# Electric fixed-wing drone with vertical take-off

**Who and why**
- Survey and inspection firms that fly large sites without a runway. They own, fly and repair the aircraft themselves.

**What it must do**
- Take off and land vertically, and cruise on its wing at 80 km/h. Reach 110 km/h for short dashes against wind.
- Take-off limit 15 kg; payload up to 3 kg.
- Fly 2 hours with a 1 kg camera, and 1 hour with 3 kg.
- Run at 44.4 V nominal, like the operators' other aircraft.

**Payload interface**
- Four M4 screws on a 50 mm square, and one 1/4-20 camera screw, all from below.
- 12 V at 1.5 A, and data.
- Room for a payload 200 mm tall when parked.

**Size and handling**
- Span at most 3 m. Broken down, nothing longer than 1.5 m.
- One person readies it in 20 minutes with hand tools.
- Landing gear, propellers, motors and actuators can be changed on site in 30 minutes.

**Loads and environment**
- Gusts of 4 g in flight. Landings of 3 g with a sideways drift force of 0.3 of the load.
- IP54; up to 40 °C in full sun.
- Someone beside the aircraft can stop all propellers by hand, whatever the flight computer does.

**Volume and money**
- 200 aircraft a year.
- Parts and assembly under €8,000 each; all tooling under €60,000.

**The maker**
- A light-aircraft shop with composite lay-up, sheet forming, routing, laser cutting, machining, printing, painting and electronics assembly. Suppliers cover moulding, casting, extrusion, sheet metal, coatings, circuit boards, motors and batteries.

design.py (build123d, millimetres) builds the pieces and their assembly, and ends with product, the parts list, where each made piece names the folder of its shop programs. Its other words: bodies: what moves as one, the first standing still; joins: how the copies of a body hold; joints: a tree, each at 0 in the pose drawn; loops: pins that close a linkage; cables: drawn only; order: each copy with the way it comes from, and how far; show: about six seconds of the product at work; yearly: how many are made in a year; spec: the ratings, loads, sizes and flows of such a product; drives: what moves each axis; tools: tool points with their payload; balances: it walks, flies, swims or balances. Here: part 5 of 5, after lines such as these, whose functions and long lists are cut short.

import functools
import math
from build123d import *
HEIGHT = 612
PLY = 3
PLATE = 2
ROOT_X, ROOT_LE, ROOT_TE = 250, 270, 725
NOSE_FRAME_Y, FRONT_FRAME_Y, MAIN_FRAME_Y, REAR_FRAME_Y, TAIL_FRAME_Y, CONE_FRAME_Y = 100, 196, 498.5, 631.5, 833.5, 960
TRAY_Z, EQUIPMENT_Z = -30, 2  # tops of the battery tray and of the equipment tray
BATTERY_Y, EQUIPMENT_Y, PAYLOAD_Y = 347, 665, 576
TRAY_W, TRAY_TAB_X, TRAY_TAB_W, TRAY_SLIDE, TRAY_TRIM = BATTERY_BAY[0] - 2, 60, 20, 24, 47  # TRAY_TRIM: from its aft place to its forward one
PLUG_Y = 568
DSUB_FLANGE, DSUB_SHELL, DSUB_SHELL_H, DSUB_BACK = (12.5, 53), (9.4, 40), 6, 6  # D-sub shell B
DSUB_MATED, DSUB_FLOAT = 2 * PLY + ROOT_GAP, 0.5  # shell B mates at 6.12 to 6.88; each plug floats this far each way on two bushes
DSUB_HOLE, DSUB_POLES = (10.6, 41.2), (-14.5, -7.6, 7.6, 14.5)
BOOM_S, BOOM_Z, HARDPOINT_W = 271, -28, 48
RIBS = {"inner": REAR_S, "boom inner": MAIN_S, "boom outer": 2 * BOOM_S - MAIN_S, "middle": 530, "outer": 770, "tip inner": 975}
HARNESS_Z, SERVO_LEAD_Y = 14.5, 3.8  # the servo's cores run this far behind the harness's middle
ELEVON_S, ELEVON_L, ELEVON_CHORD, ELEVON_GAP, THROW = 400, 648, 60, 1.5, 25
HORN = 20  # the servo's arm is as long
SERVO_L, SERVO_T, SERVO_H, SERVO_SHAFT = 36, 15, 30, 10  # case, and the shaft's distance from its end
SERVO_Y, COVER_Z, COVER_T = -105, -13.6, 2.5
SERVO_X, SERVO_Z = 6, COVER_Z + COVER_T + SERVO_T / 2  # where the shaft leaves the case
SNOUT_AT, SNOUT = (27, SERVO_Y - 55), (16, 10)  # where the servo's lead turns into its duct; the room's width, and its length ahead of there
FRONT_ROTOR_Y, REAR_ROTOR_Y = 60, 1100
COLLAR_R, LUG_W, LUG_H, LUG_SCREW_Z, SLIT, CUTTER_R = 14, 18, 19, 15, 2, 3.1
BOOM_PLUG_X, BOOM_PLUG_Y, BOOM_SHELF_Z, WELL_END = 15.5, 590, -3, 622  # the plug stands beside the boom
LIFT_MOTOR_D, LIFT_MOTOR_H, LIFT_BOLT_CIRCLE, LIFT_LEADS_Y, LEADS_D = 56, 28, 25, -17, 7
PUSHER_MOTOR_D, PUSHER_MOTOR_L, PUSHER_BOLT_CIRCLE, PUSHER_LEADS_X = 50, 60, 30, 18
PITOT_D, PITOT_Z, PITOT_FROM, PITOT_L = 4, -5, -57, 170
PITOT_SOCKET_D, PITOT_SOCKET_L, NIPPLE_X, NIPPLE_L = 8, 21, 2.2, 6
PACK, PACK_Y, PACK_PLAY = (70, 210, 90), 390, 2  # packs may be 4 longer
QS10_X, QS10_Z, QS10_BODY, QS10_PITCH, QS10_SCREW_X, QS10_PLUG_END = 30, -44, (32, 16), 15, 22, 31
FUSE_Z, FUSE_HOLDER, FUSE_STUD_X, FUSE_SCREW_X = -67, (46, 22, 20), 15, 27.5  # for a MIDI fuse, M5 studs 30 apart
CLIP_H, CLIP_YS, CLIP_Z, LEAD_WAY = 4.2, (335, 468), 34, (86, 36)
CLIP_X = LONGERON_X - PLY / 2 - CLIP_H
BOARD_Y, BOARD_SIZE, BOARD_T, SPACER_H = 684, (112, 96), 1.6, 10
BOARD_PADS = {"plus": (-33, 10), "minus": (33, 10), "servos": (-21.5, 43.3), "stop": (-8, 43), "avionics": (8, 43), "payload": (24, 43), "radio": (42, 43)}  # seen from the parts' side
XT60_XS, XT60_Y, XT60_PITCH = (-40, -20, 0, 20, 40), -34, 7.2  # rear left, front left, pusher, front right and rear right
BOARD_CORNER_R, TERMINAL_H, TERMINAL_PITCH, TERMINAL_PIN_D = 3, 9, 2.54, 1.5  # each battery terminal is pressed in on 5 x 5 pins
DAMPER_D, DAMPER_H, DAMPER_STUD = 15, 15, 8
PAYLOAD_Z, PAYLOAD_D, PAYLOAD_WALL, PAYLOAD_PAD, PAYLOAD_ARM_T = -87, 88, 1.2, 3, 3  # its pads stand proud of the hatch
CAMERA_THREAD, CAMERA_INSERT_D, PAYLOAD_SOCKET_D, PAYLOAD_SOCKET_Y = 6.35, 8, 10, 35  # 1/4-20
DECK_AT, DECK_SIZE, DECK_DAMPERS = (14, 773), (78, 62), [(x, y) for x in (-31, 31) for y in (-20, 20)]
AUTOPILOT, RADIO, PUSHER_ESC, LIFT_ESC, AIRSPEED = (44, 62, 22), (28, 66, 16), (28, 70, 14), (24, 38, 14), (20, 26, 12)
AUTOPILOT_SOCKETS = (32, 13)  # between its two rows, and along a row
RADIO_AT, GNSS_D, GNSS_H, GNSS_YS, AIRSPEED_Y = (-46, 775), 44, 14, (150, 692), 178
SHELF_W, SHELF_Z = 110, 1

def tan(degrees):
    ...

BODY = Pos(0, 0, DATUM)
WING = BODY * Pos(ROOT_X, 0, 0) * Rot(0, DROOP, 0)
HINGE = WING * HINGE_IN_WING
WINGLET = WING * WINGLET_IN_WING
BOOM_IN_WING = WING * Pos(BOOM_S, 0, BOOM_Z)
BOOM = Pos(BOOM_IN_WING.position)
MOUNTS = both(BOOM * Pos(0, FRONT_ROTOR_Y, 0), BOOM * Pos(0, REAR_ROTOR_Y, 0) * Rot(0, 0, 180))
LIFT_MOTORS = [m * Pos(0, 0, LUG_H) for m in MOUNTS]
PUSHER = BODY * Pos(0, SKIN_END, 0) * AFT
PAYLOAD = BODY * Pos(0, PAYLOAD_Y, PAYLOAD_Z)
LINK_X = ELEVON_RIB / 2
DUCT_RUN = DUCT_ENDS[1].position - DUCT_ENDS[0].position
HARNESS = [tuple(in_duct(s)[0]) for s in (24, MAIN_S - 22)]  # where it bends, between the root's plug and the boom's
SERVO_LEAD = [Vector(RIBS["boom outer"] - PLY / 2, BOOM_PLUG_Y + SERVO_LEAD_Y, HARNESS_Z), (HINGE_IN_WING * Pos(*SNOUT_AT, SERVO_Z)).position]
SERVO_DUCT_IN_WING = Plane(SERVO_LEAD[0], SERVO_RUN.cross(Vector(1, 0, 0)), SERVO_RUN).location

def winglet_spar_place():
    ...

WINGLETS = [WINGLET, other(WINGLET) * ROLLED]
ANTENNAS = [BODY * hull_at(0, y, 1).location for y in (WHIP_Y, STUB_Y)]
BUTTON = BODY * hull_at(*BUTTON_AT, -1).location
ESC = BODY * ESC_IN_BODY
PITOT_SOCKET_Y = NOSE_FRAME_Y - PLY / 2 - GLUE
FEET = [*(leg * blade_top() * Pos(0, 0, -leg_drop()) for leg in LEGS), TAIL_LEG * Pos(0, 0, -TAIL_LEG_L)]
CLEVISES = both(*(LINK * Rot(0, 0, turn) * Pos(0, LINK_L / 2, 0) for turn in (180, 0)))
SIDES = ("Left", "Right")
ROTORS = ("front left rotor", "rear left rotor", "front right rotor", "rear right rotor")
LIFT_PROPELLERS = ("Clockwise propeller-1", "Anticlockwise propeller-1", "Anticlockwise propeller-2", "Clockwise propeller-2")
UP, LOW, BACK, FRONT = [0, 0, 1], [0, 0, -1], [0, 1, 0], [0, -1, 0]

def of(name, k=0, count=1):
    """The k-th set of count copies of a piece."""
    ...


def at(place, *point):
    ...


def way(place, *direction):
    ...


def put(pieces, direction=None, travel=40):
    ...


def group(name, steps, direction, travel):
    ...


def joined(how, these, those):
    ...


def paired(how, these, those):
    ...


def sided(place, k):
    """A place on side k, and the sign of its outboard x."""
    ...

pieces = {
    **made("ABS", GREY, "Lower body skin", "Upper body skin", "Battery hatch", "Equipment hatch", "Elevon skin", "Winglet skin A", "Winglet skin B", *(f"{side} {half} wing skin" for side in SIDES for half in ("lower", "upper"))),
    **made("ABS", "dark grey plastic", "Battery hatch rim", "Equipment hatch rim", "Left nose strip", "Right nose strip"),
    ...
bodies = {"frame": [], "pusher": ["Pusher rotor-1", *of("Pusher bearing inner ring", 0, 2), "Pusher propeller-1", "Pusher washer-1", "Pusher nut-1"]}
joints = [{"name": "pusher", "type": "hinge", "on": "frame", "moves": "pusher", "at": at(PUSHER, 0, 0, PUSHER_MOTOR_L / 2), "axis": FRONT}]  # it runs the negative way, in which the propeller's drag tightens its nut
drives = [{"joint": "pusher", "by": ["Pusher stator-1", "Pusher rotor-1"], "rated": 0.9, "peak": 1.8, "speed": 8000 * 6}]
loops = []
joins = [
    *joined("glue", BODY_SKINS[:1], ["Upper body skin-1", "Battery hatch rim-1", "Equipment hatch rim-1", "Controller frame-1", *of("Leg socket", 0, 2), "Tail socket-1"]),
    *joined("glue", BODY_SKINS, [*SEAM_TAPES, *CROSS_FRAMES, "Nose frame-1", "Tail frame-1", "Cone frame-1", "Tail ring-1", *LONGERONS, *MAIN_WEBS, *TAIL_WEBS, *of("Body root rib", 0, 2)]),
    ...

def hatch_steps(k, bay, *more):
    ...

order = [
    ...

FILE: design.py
    *group("equipment", [
        put(["Equipment tray-1"]),
        put(of("Deck damper", 0, 4) + of("Board spacer", 0, 4), LOW), put(of("Board screw", 0, 4), UP),
        put(["Autopilot deck-1"], LOW),
        put(["Autopilot-1", "Radio-1"], LOW, 60), put(["GNSS receiver-2"], UP),
    ], LOW, 120),
    put(of("Tray screw", 0, 4), LOW, 90), put(["Power board-1"], LOW, 90), put(of("Board screw", 1, 4), LOW, 90),
    put(of("Damper", 0, 4), LOW, 70),
    *group("payload mount", [put(["Payload plate-1"]), put([*of("Payload insert", 0, 4), "Camera insert-1", "Payload socket-1"], LOW)], LOW, 70),
    put(of("Payload damper screw", 0, 4), LOW, 70),
    put(["Battery hatch seal-1", "Equipment hatch seal-1"], LOW),
    *hatch_steps(1, "equipment", "Payload membrane-1"),
    # In the field the battery goes in first, unplugged: its weight keeps the aircraft on its three feet while one wing is on
    {"group": "battery", "steps": [put(["Battery tray-1"]), put(["Tray grip-1"], LOW), put(["Pack stop-1"], UP), put(of("Pack stop screw", 0, 2), LOW), put(["Battery pack-1"], UP, 100), put(["Battery pack-2"], UP, 100), {"put": of("Battery strap", 0, 2), "in_place": "wound"}]},
    {"put": ["@battery"], "path": [[0, -TRAY_SLIDE, 0], [0, 0, -170]]},
    put(of("Battery screw", 0, 2), LOW, 70),  # from then on they are only backed out by five turns
    put(["Main joiner-1", "Rear joiner-1"], [1, 0, 0], 780),
]
winglet_steps, boom_steps = [], []

for k, side in enumerate(SIDES):
    name = side.lower()
    (wing, sign), (hinge, _), (servo_duct, _) = sided(WING, k), sided(HINGE, k), sided(WING * SERVO_DUCT_IN_WING, k)
    up, down, out, inward = way(wing, 0, 0, 1), way(wing, 0, 0, -1), [sign, 0, 0], [-sign, 0, 0]
    along, outer, inner, aft = way(wing, sign, 0, 0), way(hinge, sign, 0, 0), way(hinge, -sign, 0, 0), way(hinge, 0, 1, 0)
    skins = [f"{side} lower wing skin-1", f"{side} upper wing skin-1"]
    horn, frame, cover, corner, strip, foam, joiner_block, tip_block = (f"{side} {piece}-1" for piece in ("horn rib", "servo frame", "servo cover", "winglet corner", "nose strip", "wing foam", "joiner block", "tip block"))
    spars = of("Front spar", k) + of("Rear spar", k)
    caps = of("Spar cap", k, 2)
    plain_ribs = [f"{rib.capitalize()} rib-{k + 1}" for rib in RIBS]
    sleeves = of("Main wing sleeve", k) + of("Rear wing sleeve", k)
    ducts = [f"{side} harness duct-1", *of("Servo duct", k)]
    stops = of("Main sleeve stop", k) + of("Rear sleeve stop", k)
    pads = of("Main joiner buffer", k) + of("Rear joiner buffer", k)
    hardpoints = of("Front hardpoint", k) + of("Rear hardpoint", k)
    elevon_ribs, elevon_skins = [horn, *of("Elevon end rib", k)], of("Elevon skin", k, 2)
    knuckles, hinges, clevises = of("Hinge knuckle", k, 2), of("Hinge block", k, 2) + of("Hinge arm", k, 2), of("Clevis", k, 2)
    fin_skins = of("Winglet skin A", k) + of("Winglet skin B", k)
    fairings = of("Front fairing", k) + of("Rear fairing", k)

    bodies[f"{name} elevon"] = [*elevon_skins, *elevon_ribs, *of("Elevon spar", k), *knuckles]
    bodies[f"{name} servo arm"] = of("Servo output", k)
    bodies[f"{name} pushrod"] = [*of("Pushrod", k), *of("Pushrod nut", k, 2), *clevises, *of("Clevis sleeve", k, 2), *of("Clevis screw", k, 2)]
    axis = way(hinge, 1, 0, 0)
    joints += [
        {"name": f"{name} elevon", "type": "hinge", "on": "frame", "moves": f"{name} elevon", "at": at(hinge, 0, 0, 0), "axis": axis, "range": [-THROW, THROW]},
        {"name": f"{name} servo arm", "type": "hinge", "on": "frame", "moves": f"{name} servo arm", "at": at(hinge, sign * SERVO_X, SERVO_Y, SERVO_Z), "axis": axis},
        {"name": f"{name} pushrod", "type": "hinge", "on": f"{name} elevon", "moves": f"{name} pushrod", "at": at(hinge, sign * LINK_X, 0, -HORN), "axis": axis},
    ]
    loops.append({"between": [f"{name} pushrod", f"{name} servo arm"], "at": at(hinge, sign * LINK_X, SERVO_Y, SERVO_Z - HORN), "axis": axis})
    drives.append({"joint": f"{name} elevon", "by": of("Servo case", k) + of("Servo output", k), "rated": 1.0, "peak": 2.0, "speed": 400})
    joins += [
        [*skins, "glue"], [*elevon_skins, "glue"], [*fin_skins, "glue"], [*fairings, "glue"], [*of("Gap seal", k), skins[1], "glue"],
        *joined("glue", skins, [strip, foam, spars[1], *plain_ribs, *of("Wing root rib", k), *of("Tip rib", k), *hinges[:2]]),
        *joined("glue", skins[:1], [frame, *hardpoints]),
        *paired("glue", caps * 2, skins + spars[:1] * 2),
        *joined("glue", spars[:1], [foam, joiner_block, *plain_ribs, *of("Tip rib", k)]),
        *joined("glue", spars[1:], [foam, frame, *hinges]),
        *joined("glue", [joiner_block], [sleeves[0], plain_ribs[1]]),
        *joined("glue", [tip_block], [skins[0], plain_ribs[-1], *of("Tip rib", k)]),
        *joined("glue", ducts[:1], [*of("Plug carrier", k + 2), *plain_ribs[:2]]), *joined("glue", ducts[1:], [frame, plain_ribs[2]]),
        *joined("glue", of("Spar block", k), spars[:1] + of("Wing root rib", k)),
        *joined("glue", sleeves, [*of("Wing root rib", k), plain_ribs[0]]), [sleeves[0], plain_ribs[1], "glue"],
        *paired("glue", sleeves + pads, stops * 2),
        *joined("glue", hardpoints, plain_ribs[1:3]),
        *[[insert, point, "press"] for i, point in enumerate(hardpoints) for insert in of("Hardpoint insert", 2 * k + i, 2)],
        [*of("Plug carrier", k + 2), *of("Wing root rib", k), "glue"],
        *joined("glue", elevon_skins, [*elevon_ribs, *knuckles, *of("Elevon spar", k)]),
        *joined("glue", fin_skins, [corner, *of("Winglet spar", k), *of("Winglet foam", k)]),
        *joined("glue", of("Winglet pin", k) + of("Winglet joiner", k) + of("Winglet spar", k), [corner]), [*of("Winglet insert", k), tip_block, "press"],
        *joined("glue", of("Boom", k), [*fairings, *of("Plug saddle", k)]),
        *joined("clamp", of("Boom", k), of("Boom clamp", k, 2) + of("Motor mount", k, 2)),
    ]

    lift_steps = []
    for i, end in ((2 * k, FRONT), (2 * k + 1, BACK)):
        rotor, motor = ROTORS[i], of("Lift stator", i) + of("Lift rotor", i)
        bodies[rotor] = [motor[1], *of("Lift bearing inner ring", i, 2), LIFT_PROPELLERS[i], *of("Propeller plate", i), *of("Propeller screw", i, 2)]
        joints.append({"name": rotor, "type": "hinge", "on": "frame", "moves": rotor, "at": at(LIFT_MOTORS[i], 0, 0, LIFT_MOTOR_H / 2), "axis": LOW if i in (0, 3) else UP})
        drives.append({"joint": rotor, "by": motor, "rated": 1.0, "peak": 1.8, "speed": 7600 * 6})
        joins.append([*of("Lift controller", i), *of("Mount cap", i), "glue"])
        lift_steps += [
            *group(rotor.replace("rotor", "drive"), [
                put(motor + of("Lift bearing outer ring", i, 2) + of("Lift bearing inner ring", i, 2)),
                put(of("Motor mount", i), LOW), put(of("Lift motor screw", i, 4), LOW),
            ], end, 40),
            put(of("Mount lock screw", i), LOW), put(of("Mount pinch screw", i), way(MOUNTS[i], 1, 0, 0)),
            *group(rotor.replace("rotor", "controller"), [put(of("Mount cap", i)), put(of("Lift controller", i), UP)], LOW, 40),
            put(of("Cap screw", i, 2), LOW),
        ]

    order += [
        *group(f"{name} wing", [
            put(skins[:1]),
            put([strip, caps[0]], up, 60), put(spars[:1], up, 60),
            *group(f"{name} hinge spar", [put(spars[1:]), put(hinges, aft)], up, 60),
            put([plain_ribs[0], *plain_ribs[3:], *of("Tip rib", k)], up, 60),
            *group(f"{name} boom bay", [
                put(plain_ribs[1:2]),
                *group(f"{name} front hardpoint", [put(hardpoints[:1]), put(of("Hardpoint insert", 2 * k, 2) + of("Boom socket", k), down), put(of("Boom plug screw", k, 2), down)], along, 20),
                *group(f"{name} rear hardpoint", [put(hardpoints[1:]), put(of("Hardpoint insert", 2 * k + 1, 2), down)], along, 20),
                put(plain_ribs[2:3], along, 20),
                put(ducts[1:], way(servo_duct, 0, 0, 1), 20), put([frame], way(servo_duct, 0, 0, 1), 20),
            ], up, 60),
            put([joiner_block], up, 60), *group(f"{name} tip block", [put([tip_block]), put(of("Winglet insert", k), down)], up, 60), put(caps[1:], up),
            put(ducts[:1], way(wing, *(Vector(-sign * DUCT_RUN.X, -DUCT_RUN.Y, -DUCT_RUN.Z).normalized())), 250),
            *group(f"{name} wing root", [
                put(of("Wing root rib", k)), put(of("Root pin", k), inward), put(of("Root pin washer", k) + of("Plug carrier", k + 2) + of("Spar block", k), out),
                put(of("Root pin nut", k), out), put(of("Root plug", k) + of("Float bush", k, 2), inward), put(of("Root plug screw", k + 2, 2), inward),
            ], inward, 60),
            *group(f"{name} main sleeve", [put(stops[:1]), put(pads[:1], inward), put(sleeves[:1], inward)], inward, 270),
            *group(f"{name} rear sleeve", [put(stops[1:]), put(pads[1:], inward), put(sleeves[1:], inward)], inward, 120),
            put(skins[1:], up, 60),
            {"put": [foam], "in_place": "poured"},
            *group(f"{name} hinged elevon", [put(elevon_skins[:1]), put(elevon_ribs + knuckles, up), put(of("Elevon spar", k), up), put(elevon_skins[1:], up)], aft, 80),
            put(of("Hinge pin", k), outer, 720), put(of("Gap seal", k), up),
            *group(f"{name} servo", [put([cover]), put(of("Servo case", k) + of("Servo output", k), up), put(of("Servo screw", k, 2), inner, 10)], down, 40),
            put(of("Servo cover screw", k, 4), down), put(of("Clevis sleeve", k, 2), inner, 10),
            *group(f"{name} link", [put(of("Pushrod", k)), *(put(of(piece, i), way(CLEVISES[i], 0, 1, 0)) for i in (2 * k, 2 * k + 1) for piece in ("Pushrod nut", "Clevis"))], down, 40),
            *[put(of("Clevis screw", i), way(CLEVISES[i], 1, 0, 0), 15) for i in (2 * k, 2 * k + 1)],
        ], out, 270),
        put(of("Wing lock screw", k), LOW), put(of("Key hole plug", k), LOW),
    ]
    winglet_steps += [
        *group(f"{name} winglet", [
            put([corner]), put(of("Winglet pin", k) + of("Winglet joiner", k), way(wing, -sign, 0, 0)),
            put(of("Winglet spar", k), way(sided(WINGLET * winglet_spar_place(), k)[0], 0, 1, 0), 60),
            put(fin_skins[:1], way(WINGLETS[k], 0, 0, 1)), {"put": of("Winglet foam", k), "in_place": "poured"}, put(fin_skins[1:], way(WINGLETS[k], 0, 0, -1)),
        ], along, 70),
        put(of("Winglet screw", k), down),
    ]
    boom_steps += [
        *group(f"{name} boom", [
            put(of("Boom", k)),
            put(of("Boom clamp", 2 * k), FRONT, 500), put(of("Boom clamp", 2 * k + 1), BACK, 380), put(of("Clamp pinch screw", k, 2), way(wing, 1, 0, 0)),
            put(of("Plug saddle", k), way(wing, 1, 0, 0)), put(of("Boom plug", k) + of("Float bush", k + 2, 2), up), put(of("Boom plug screw", k + 2, 2), up),
            put(fairings[:1], FRONT, 590), put(fairings[1:], BACK, 460),
            *lift_steps,
        ], down, 60),
        put(of("Boom screw", k, 4), down, 60),
    ]

order += [
    *winglet_steps, *boom_steps,
    put(list(LIFT_PROPELLERS), UP), put(of("Propeller plate", 0, 4), UP), put(of("Propeller screw", 0, 8), UP),
    put(["Pusher propeller-1"], BACK), put(["Pusher washer-1"], BACK), put(["Pusher nut-1"], BACK),
    put(["Whip antenna-1"], way(ANTENNAS[0], 0, 0, 1)), put(["Stub antenna-1"], way(ANTENNAS[1], 0, 0, 1)),
    # The stop button stays latched, and the drives dead, until the hatch is shut
    {"put": of("Battery plug", 0, 2), "path": [[0, -30, 0], [0, 0, -60]]},
    *hatch_steps(0, "battery"),
]

# ---- Electrics
# Rails, all through the power board; currents are those at the landing voltage of 38.4 V and 16.6 kg:
#   44.4 V: two 6S packs in series through a 150 A fuse, each on a 180 A anti-spark plug; 8 AWG; four Kelvin-sensed shunts and an INA169.
#     80 A in hover, 12 A in cruise, and 175 A for seconds with all five motors at full power
#   5 V 3 A, fuse 1 A on its 44.4 V side: autopilot, which feeds both receivers and the airspeed sensor
#   7.4 V 5 A, fuse 2 A: the autopilot's servo rail, which is its second feed, on a 10 A plug; both servos
#   12 V 3 A, fuse 2 A: radio, on a 2 A JST PH plug; and through a 2 A fuse of its own the payload's socket, on a 3 A JST XH plug, so that the two leads can't be swapped
# Lift motors: 41 N at 6280 rpm; 60 N at 7600 rpm, which needs 37 V and 36 A, so that thrust is 1.47 times weight (1.63 at 15 kg) on spent packs; 45 A in a phase at peak torque.
#   A 60 A controller under each, three 16 AWG leads. Supply for each: a 40 A fuse, an XT60, a 14 AWG pair, and two 40 A contacts in root and boom plug, plus outermost.
#   Outputs 1 to 4 run beside them.
# Pusher: 21 N at 130 km/h, 7500 rpm and 31 A; 40 A in a phase at peak torque. A 60 A controller in the belly, whose fins shed its 36 W in the airstream;
#   a 50 A fuse, XT60 and 14 AWG; three 16 AWG leads through the firewall; output 5.
# Servos: 0.6 N m and 0.6 A at full throw and top speed, 2 A stalled; outputs 6 and 7, three cores through the root plug.
# Receivers: two serial ports. Airspeed sensor: I2C, and two hoses from the pitot socket. Radio: serial port, and two coaxial leads. Payload: serial port.
# Stop: three MOSFETs in the return of all five controllers, whose signals are opto-isolated, conduct only while 15 V reaches their gates through the closed button under the nose.
#   The latched button, a broken core or a loose plug opens that loop, and cuts the drives whatever the autopilot does. Four cores on a locking plug: the loop, and the button's lamp,
#   which is lit while the MOSFETs conduct; an input of the autopilot reads the loop.
#   The radio's stop command blocks outputs 1 to 5; pulling either battery plug cuts all. No brakes, no encoders.
# The small plugs, and the slack that lets controller, servo cover and firewall be drawn out, aren't drawn
AWG8, AWG14, AWG16, SIGNAL, SERVO_CORE, BRAID = 6.5, 3.5, 3, 2.5, 1.3, 2  # outside diameters, and the thickness of the fuse's two flat links
RED, BLACK, PHASE, LEAD = "red rubber", "black rubber", "blue rubber", "grey plastic"


def cable(d, finish, *corners):
    """A cable along straight runs between the corners, bent at 3.4 diameters."""
    points = [Vector(corner) for corner in corners]
    runs = [(b - a).normalized() for a, b in zip(points, points[1:])]
    through = [(points[0], runs[0])]
    for corner, before, after in zip(points[1:], runs, runs[1:]):
        lead = max(3.4 * d * tan(before.get_angle(after) / 2), 2)
        through += [(corner - before * lead, before), (corner + after * lead, after)]
    through.append((points[-1], runs[-1]))
    return {"d": d, "finish": finish, "through": [["frame", [round(v, 2) for v in point], [round(v, 4) for v in run]] for point, run in through]}


def on(place, *points, sign=1):
    """Points given in a place on the left side; with sign -1, their images on the right."""
    return [(sign * x, y, z) for x, y, z in (at(place, *point) for point in points)]


def under_board(name, z, dy=0.0):
    """From a small socket on the board straight down to z."""
    x, y = BOARD_PADS[name]
    return [(-x, BOARD_Y + y + dy, height) for height in (BOARD_FACE - 7, z)]


def into_autopilot(row, k, dx=0.0, dy=0.0):
    """From dx, dy beside it, up into the k-th socket of the autopilot's left (1) or right (-1) row."""
    x, y, z = DECK_AT[0] + row * AUTOPILOT_SOCKETS[0] / 2, DECK_AT[1] + (k - 1.5) * AUTOPILOT_SOCKETS[1], AUTOPILOT_FACE - 8
    return [(x + dx, y + dy, z), (x, y, z), (x, y, AUTOPILOT_FACE + 3)]


def along_longeron(sign, dz):
    """From the nose through the front frame, two clips and the main frame, and down beside the equipment tray."""
    return [(sign * x, y, z + dz) for x, y, z in ((CLIP_X, FRONT_FRAME_Y - 12, CLIP_Z), (CLIP_X, 480, CLIP_Z), (LEAD_WAY[0], MAIN_FRAME_Y, LEAD_WAY[1]), (70, 600, 18), (70, 672, 18))]


BOARD_FACE = EQUIPMENT_Z - PLATE - SPACER_H - BOARD_T
XT60_MOUTH, XT60_Z = BOARD_Y + XT60_Y - 15.4, BOARD_FACE - 4.2
AUTOPILOT_FRONT, AUTOPILOT_FACE = DECK_AT[1] - AUTOPILOT[1] / 2, EQUIPMENT_Z - 2 * PLATE - DAMPER_H - AUTOPILOT[2]
RADIO_FACE, FEED_Z = EQUIPMENT_Z - PLATE - RADIO[2], AUTOPILOT_FACE + 7
PACK_LEADS_Y, QS10_FRONT, QS10_BACK = PACK_Y - 8, MAIN_FRAME_Y - PLY / 2 - QS10_PLUG_END, MAIN_FRAME_Y - PLY / 2 + 7
INNER_POLE, OUTER_POLE = QS10_X - QS10_PITCH / 2, QS10_X + QS10_PITCH / 2
SOCKET_BACK, PLUG_BACK = ROOT_X - PLY - 1 - DSUB_BACK, ROOT_X - PLY + DSUB_MATED + 1 + DSUB_BACK
BOOM_SOCKET_BACK, BOOM_PLUG_BACK = BOOM_SHELF_Z + DSUB_BACK, BOOM_SHELF_Z - 2 - DSUB_MATED - DSUB_BACK - BOOM_Z
TREFOIL = [(1.8 * math.sin(turn), 1.8 * math.cos(turn)) for turn in (0, math.tau / 3, -math.tau / 3)]  # three leads side by side
SHELF_TOP, AIRSPEED_Z = SHELF_Z + PLY / 2, SHELF_Z - PLY / 2 - AIRSPEED[2] / 2
NIPPLE_Y, PAYLOAD_LEADS_Y, PAYLOAD_LEADS_Z = PITOT_SOCKET_Y + PITOT_SOCKET_L + NIPPLE_L, PAYLOAD_Y + PAYLOAD_SOCKET_Y, PAYLOAD_Z + PAYLOAD_PAD + 14

cables = [
    cable(AWG16, LEAD, *on(BODY, *under_board("avionics", FEED_Z, -2), (0, AUTOPILOT_FRONT - 4, FEED_Z), (2, AUTOPILOT_FRONT, FEED_Z))),
    cable(AWG16, RED, *on(BODY, *under_board("servos", FEED_Z), (-BOARD_PADS["servos"][0], AUTOPILOT_FRONT, FEED_Z))),
    cable(SIGNAL, RED, *on(BODY, *under_board("radio", -30), (-42, 750, -30), (-42, 750, RADIO_FACE))),
    cable(SIGNAL, RED, *on(BODY, *under_board("payload", -38), (-1.5, 680, -38), (-1.5, PAYLOAD_LEADS_Y, -38), (-1.5, PAYLOAD_LEADS_Y, PAYLOAD_LEADS_Z))),
    cable(SIGNAL, LEAD, *on(BODY, (1.5, PAYLOAD_LEADS_Y, PAYLOAD_LEADS_Z), (1.5, PAYLOAD_LEADS_Y, -38), (1.5, 670, -38), (7, 725, -47), *into_autopilot(-1, 3, 9, -20))),
    cable(SIGNAL, LEAD, *on(BODY, (-38, 779.5, RADIO_FACE), *into_autopilot(-1, 2, -36))),
    cable(SIGNAL, LEAD, *on(ESC, (0, -PUSHER_ESC[1] / 2, 11), (0, -50, 11)), *on(BODY, (0, CONE_FRAME_Y, -8), (0, TAIL_FRAME_Y, -8), (50, 815, -24), (50, 779.5, -28), (50, 779.5, AUTOPILOT_FACE - 8), *into_autopilot(1, 2)[1:])),
    cable(SIGNAL, LEAD, *on(BODY, (0, GNSS_YS[0] + GNSS_D / 2, SHELF_TOP + 6), (0, 181, SHELF_TOP + 6), *along_longeron(1, 0), (66, 700, -32), (46, 725, -47), *into_autopilot(1, 0, 5, -14))),
    cable(SIGNAL, LEAD, *on(BODY, (-AIRSPEED[0] / 2, 174, AIRSPEED_Z - 4), (-38, 174, AIRSPEED_Z - 4), (-38, 174, 26), *along_longeron(-1, 1.3), (-66, 700, -32), (-36, 725, -47), *into_autopilot(-1, 0, -12, -10))),
    cable(SIGNAL, LEAD, *on(BODY, (GNSS_D / 2, GNSS_YS[1], EQUIPMENT_Z + 10), (66, GNSS_YS[1], EQUIPMENT_Z + 10), (66, 720, -14), (56, 792.5, -24), (50, 792.5, AUTOPILOT_FACE - 8), *into_autopilot(1, 3)[1:])),
    cable(SIGNAL, LEAD, *on(BUTTON, (0, 0, -16), (0, 0, -30)), *on(BODY, (-38, 164, -20), (-38, 164, 26), *along_longeron(-1, -1.3), (-66, 690, -32), (-20, 706, -42), *under_board("stop", -42)[::-1])),
    cable(SIGNAL, BLACK, *on(BODY, (-52, 762, RADIO_FACE), (-52, 762, -27), (-71, 762, -27), (-71, 762, 18), (-20, 706, 36)), *on(ANTENNAS[1], (0, 0, -30), (0, 0, -12))),
    cable(SIGNAL, BLACK, *on(BODY, (-52, 790, RADIO_FACE), (-52, 790, -27), (-71, 790, -27), (-71, 790, 18)), *on(ANTENNAS[0], (0, 0, -34), (0, 0, -12))),
    *(cable(3, "clear", *on(BODY, (NIPPLE_X, NIPPLE_Y, PITOT_Z), (NIPPLE_X, 136, PITOT_Z), (4, 152, AIRSPEED_Z), (4, AIRSPEED_Y - AIRSPEED[1] / 2, AIRSPEED_Z), sign=sign)) for sign in (1, -1)),
]
for sign, finish in ((1, BLACK), (-1, RED)):
    x = sign * XT60_PITCH / 2
    run = [(x, XT60_MOUTH, XT60_Z), (x, 600, XT60_Z), (34 + x, 600, 22), (34 + x, 760, 22), (8 + x, TAIL_FRAME_Y, 4), (2 * x, CONE_FRAME_Y - 10, -6)]
    cables.append(cable(AWG14, finish, *on(BODY, *run), *on(ESC, (2 * x, -50, 7), (2 * x, -PUSHER_ESC[1] / 2, 7))))
for i, (u, v) in enumerate(TREFOIL):
    x = (0, 5, -5)[i]
    cables.append(cable(AWG16, PHASE, *on(ESC, (x, PUSHER_ESC[1] / 2, 9), (x, 48, 9)), *on(BODY, (PUSHER_LEADS_X + u, 1120, -v)), *on(PUSHER, (PUSHER_LEADS_X + u, v, 8))))
    cables += [cable(AWG16, PHASE, *on(motor, (u, LIFT_LEADS_Y + v, LIFT_ESC[2] - COLLAR_R - LUG_H), (u, LIFT_LEADS_Y + v, 8))) for motor in LIFT_MOTORS]

for k, (sign, finish) in enumerate(((1, RED), (-1, BLACK))):
    for x, pole in ((INNER_POLE, -sign), (OUTER_POLE, sign)):
        cables.append(cable(AWG8, RED if pole > 0 else BLACK, *on(BODY, (x, PACK_LEADS_Y, TRAY_Z), (x, PACK_LEADS_Y, -54), (x, 425, -54), (x, 452, QS10_Z), (x, QS10_FRONT, QS10_Z), sign=sign)))
    cables.append(cable(BRAID, BLACK if sign > 0 else RED, *on(BODY, (INNER_POLE, QS10_BACK, QS10_Z), (INNER_POLE, QS10_BACK + 8, QS10_Z), (FUSE_STUD_X, QS10_BACK + 8, FUSE_Z + FUSE_HOLDER[1] / 2), sign=sign)))
    x, y, z = BOARD_PADS["minus"][0], BOARD_Y + BOARD_PADS["minus"][1], BOARD_FACE - TERMINAL_H - AWG8 / 2
    cables.append(cable(AWG8, finish, *on(BODY, (OUTER_POLE, QS10_BACK, QS10_Z), (OUTER_POLE, 512, QS10_Z), (x, 534, -38), (x, 620, -38), (x, 660, z), (x, y, z), sign=sign)))
    for dy, core, socket in zip(DSUB_POLES, (RED, BLACK, BLACK, RED), (XT60_XS[3], XT60_XS[3], XT60_XS[4], XT60_XS[4])):
        x, y, z = socket + sign * (XT60_PITCH / 2 if core == BLACK else -XT60_PITCH / 2), PLUG_Y + dy, XT60_Z + (4 if core == RED else -1)
        cables.append(cable(AWG14, core, *on(BODY, (x, XT60_MOUTH, XT60_Z), (x, 612, XT60_Z), (x, 601, z), (x, y, z), (70, y, z), (130, y, 0), (SOCKET_BACK, y, 0), sign=sign)))
    beside = [(sign * x, y, z) for x, y, z in ((SOCKET_BACK, PLUG_Y, 0), (76, PLUG_Y, 0), (72, 600, -14), (72, 650, -14), (60, 700, -38))]
    cables.append(cable(SIGNAL, LEAD, *on(BODY, *beside, *into_autopilot(sign, 1, sign * 16, -14))))
    socket_s = BOOM_S + sign * BOOM_PLUG_X
    for dz, core in ((-1.4, RED), (0, LEAD), (1.4, BLACK)):
        span = on(WING, *((s, y + SERVO_LEAD_Y, z + dz) for s, y, z in HARNESS), *(tuple(point + (0, 0, dz)) for point in SERVO_LEAD), sign=sign)
        cables.append(cable(SERVO_CORE, core, *on(BODY, (PLUG_BACK, PLUG_Y + SERVO_LEAD_Y, dz), sign=sign), *span, *on(HINGE, (SNOUT_AT[0], SERVO_Y + SERVO_SHAFT - SERVO_L, SERVO_Z + dz), sign=sign)))
    for dy, d, core in (*zip(DSUB_POLES, [AWG14] * 4, (RED, BLACK, BLACK, RED)), (0, SIGNAL, LEAD)):
        run = (*HARNESS, (socket_s, BOOM_PLUG_Y, HARNESS_Z + 1), (socket_s, BOOM_PLUG_Y, BOOM_SOCKET_BACK))
        cables.append(cable(d, core, *on(BODY, (PLUG_BACK, PLUG_Y + dy, 0), sign=sign), *on(WING, *((s, y + dy, z) for s, y, z in run), sign=sign)))
    saddle, boom = (sided(place, k)[0] for place in (BOOM_IN_WING * Pos(0, BOOM_PLUG_Y, 0), BOOM))
    for end, rotor_y in ((-1, FRONT_ROTOR_Y), (1, REAR_ROTOR_Y)):
        face = rotor_y - end * LIFT_ESC[1] / 2
        for d, core, entry, *run in (
            (AWG14, RED, (-2.5, -5), (BOOM_PLUG_X, DSUB_POLES[3], BOOM_PLUG_BACK), (BOOM_PLUG_X, DSUB_POLES[3], 0), (-4, 21.5, -4), (-4, 60, -4)),
            (AWG14, BLACK, (2.5, -5), (BOOM_PLUG_X, DSUB_POLES[2], BOOM_PLUG_BACK), (BOOM_PLUG_X, DSUB_POLES[2], 0), (0.5, 16, -7), (0.5, 60, -7)),
            (2, LEAD, (0, -1.5), (BOOM_PLUG_X, 1.5, BOOM_PLUG_BACK), (BOOM_PLUG_X, 1.5, 4.5), (19.5, 13, -2.5), (-2.5, 14, 1), (-2.5, 60, 1)),
        ):
            cables.append(cable(d, core, *on(saddle, *((x, end * y, z) for x, y, z in run)), *on(boom, (entry[0], face - end * 80, entry[1]), (entry[0], face, entry[1]))))

product = {
    "name": "Electric compound-wing VTOL drone",
    "yearly": 200,
    "pieces": pieces,
    "bodies": bodies,
    "joins": joins,
    "joints": joints,
    "loops": loops,
    "drives": drives,
    "tools": [{"on": "Payload plate-1", "at": at(PAYLOAD, 0, 0, 0), "payload_kg": 3}],  # on the light packs, at 14.9 kg; spars, joiners, legs, rotors and fuses are sized for 16.6 kg
    "balances": True,  # it flies; on the ground it stands on its three legs
    "cables": cables,
    "order": order,
    "show": [
        {"move": {"left elevon": THROW, "right elevon": -THROW}, "seconds": 0.6},
        {"move": {"left elevon": -THROW, "right elevon": THROW}, "seconds": 0.8},
        {"move": {"left elevon": 0, "right elevon": 0, **{rotor: 1440 for rotor in ROTORS}}, "seconds": 1.6, "steady": True},
        {"move": {"pusher": -1080, **{rotor: 2520 for rotor in ROTORS}}, "seconds": 1.4, "steady": True},
        {"move": {"pusher": -2160, "left elevon": 15, "right elevon": 15}, "seconds": 0.9, "steady": True},
        {"move": {"pusher": -3240, "left elevon": 0, "right elevon": 0}, "seconds": 0.9, "steady": True},
    ],
    "spec": {
        "size": [2600, None, HEIGHT],
        "grams": 12000,
        # Within 15 kg it carries 1 kg on these packs, balanced at y 564, or 3 kg on the light ones with the tray forward, at y 563; the neutral point is at y 582
        "volts": 44.4,
        "ip": 54,
        "loads": [
            {"on": "Payload plate-1", "newtons": 90, "way": LOW},  # 3 kg at 3 g
            {"on": "Motor mount-1", "newtons": 60, "way": UP},  # full thrust
            {"on": "Firewall-1", "newtons": 55, "way": FRONT},
            {"on": "Main leg-1", "newtons": 145, "way": [0.3, 0, 1], "at": at(FEET[0], 0, 0, 0)},  # a 3 g landing with drift
            {"on": "Tail leg-1", "newtons": 225, "way": [0.3, 0, 1], "at": at(FEET[2], 0, 0, 0)},
        ],
    },
}
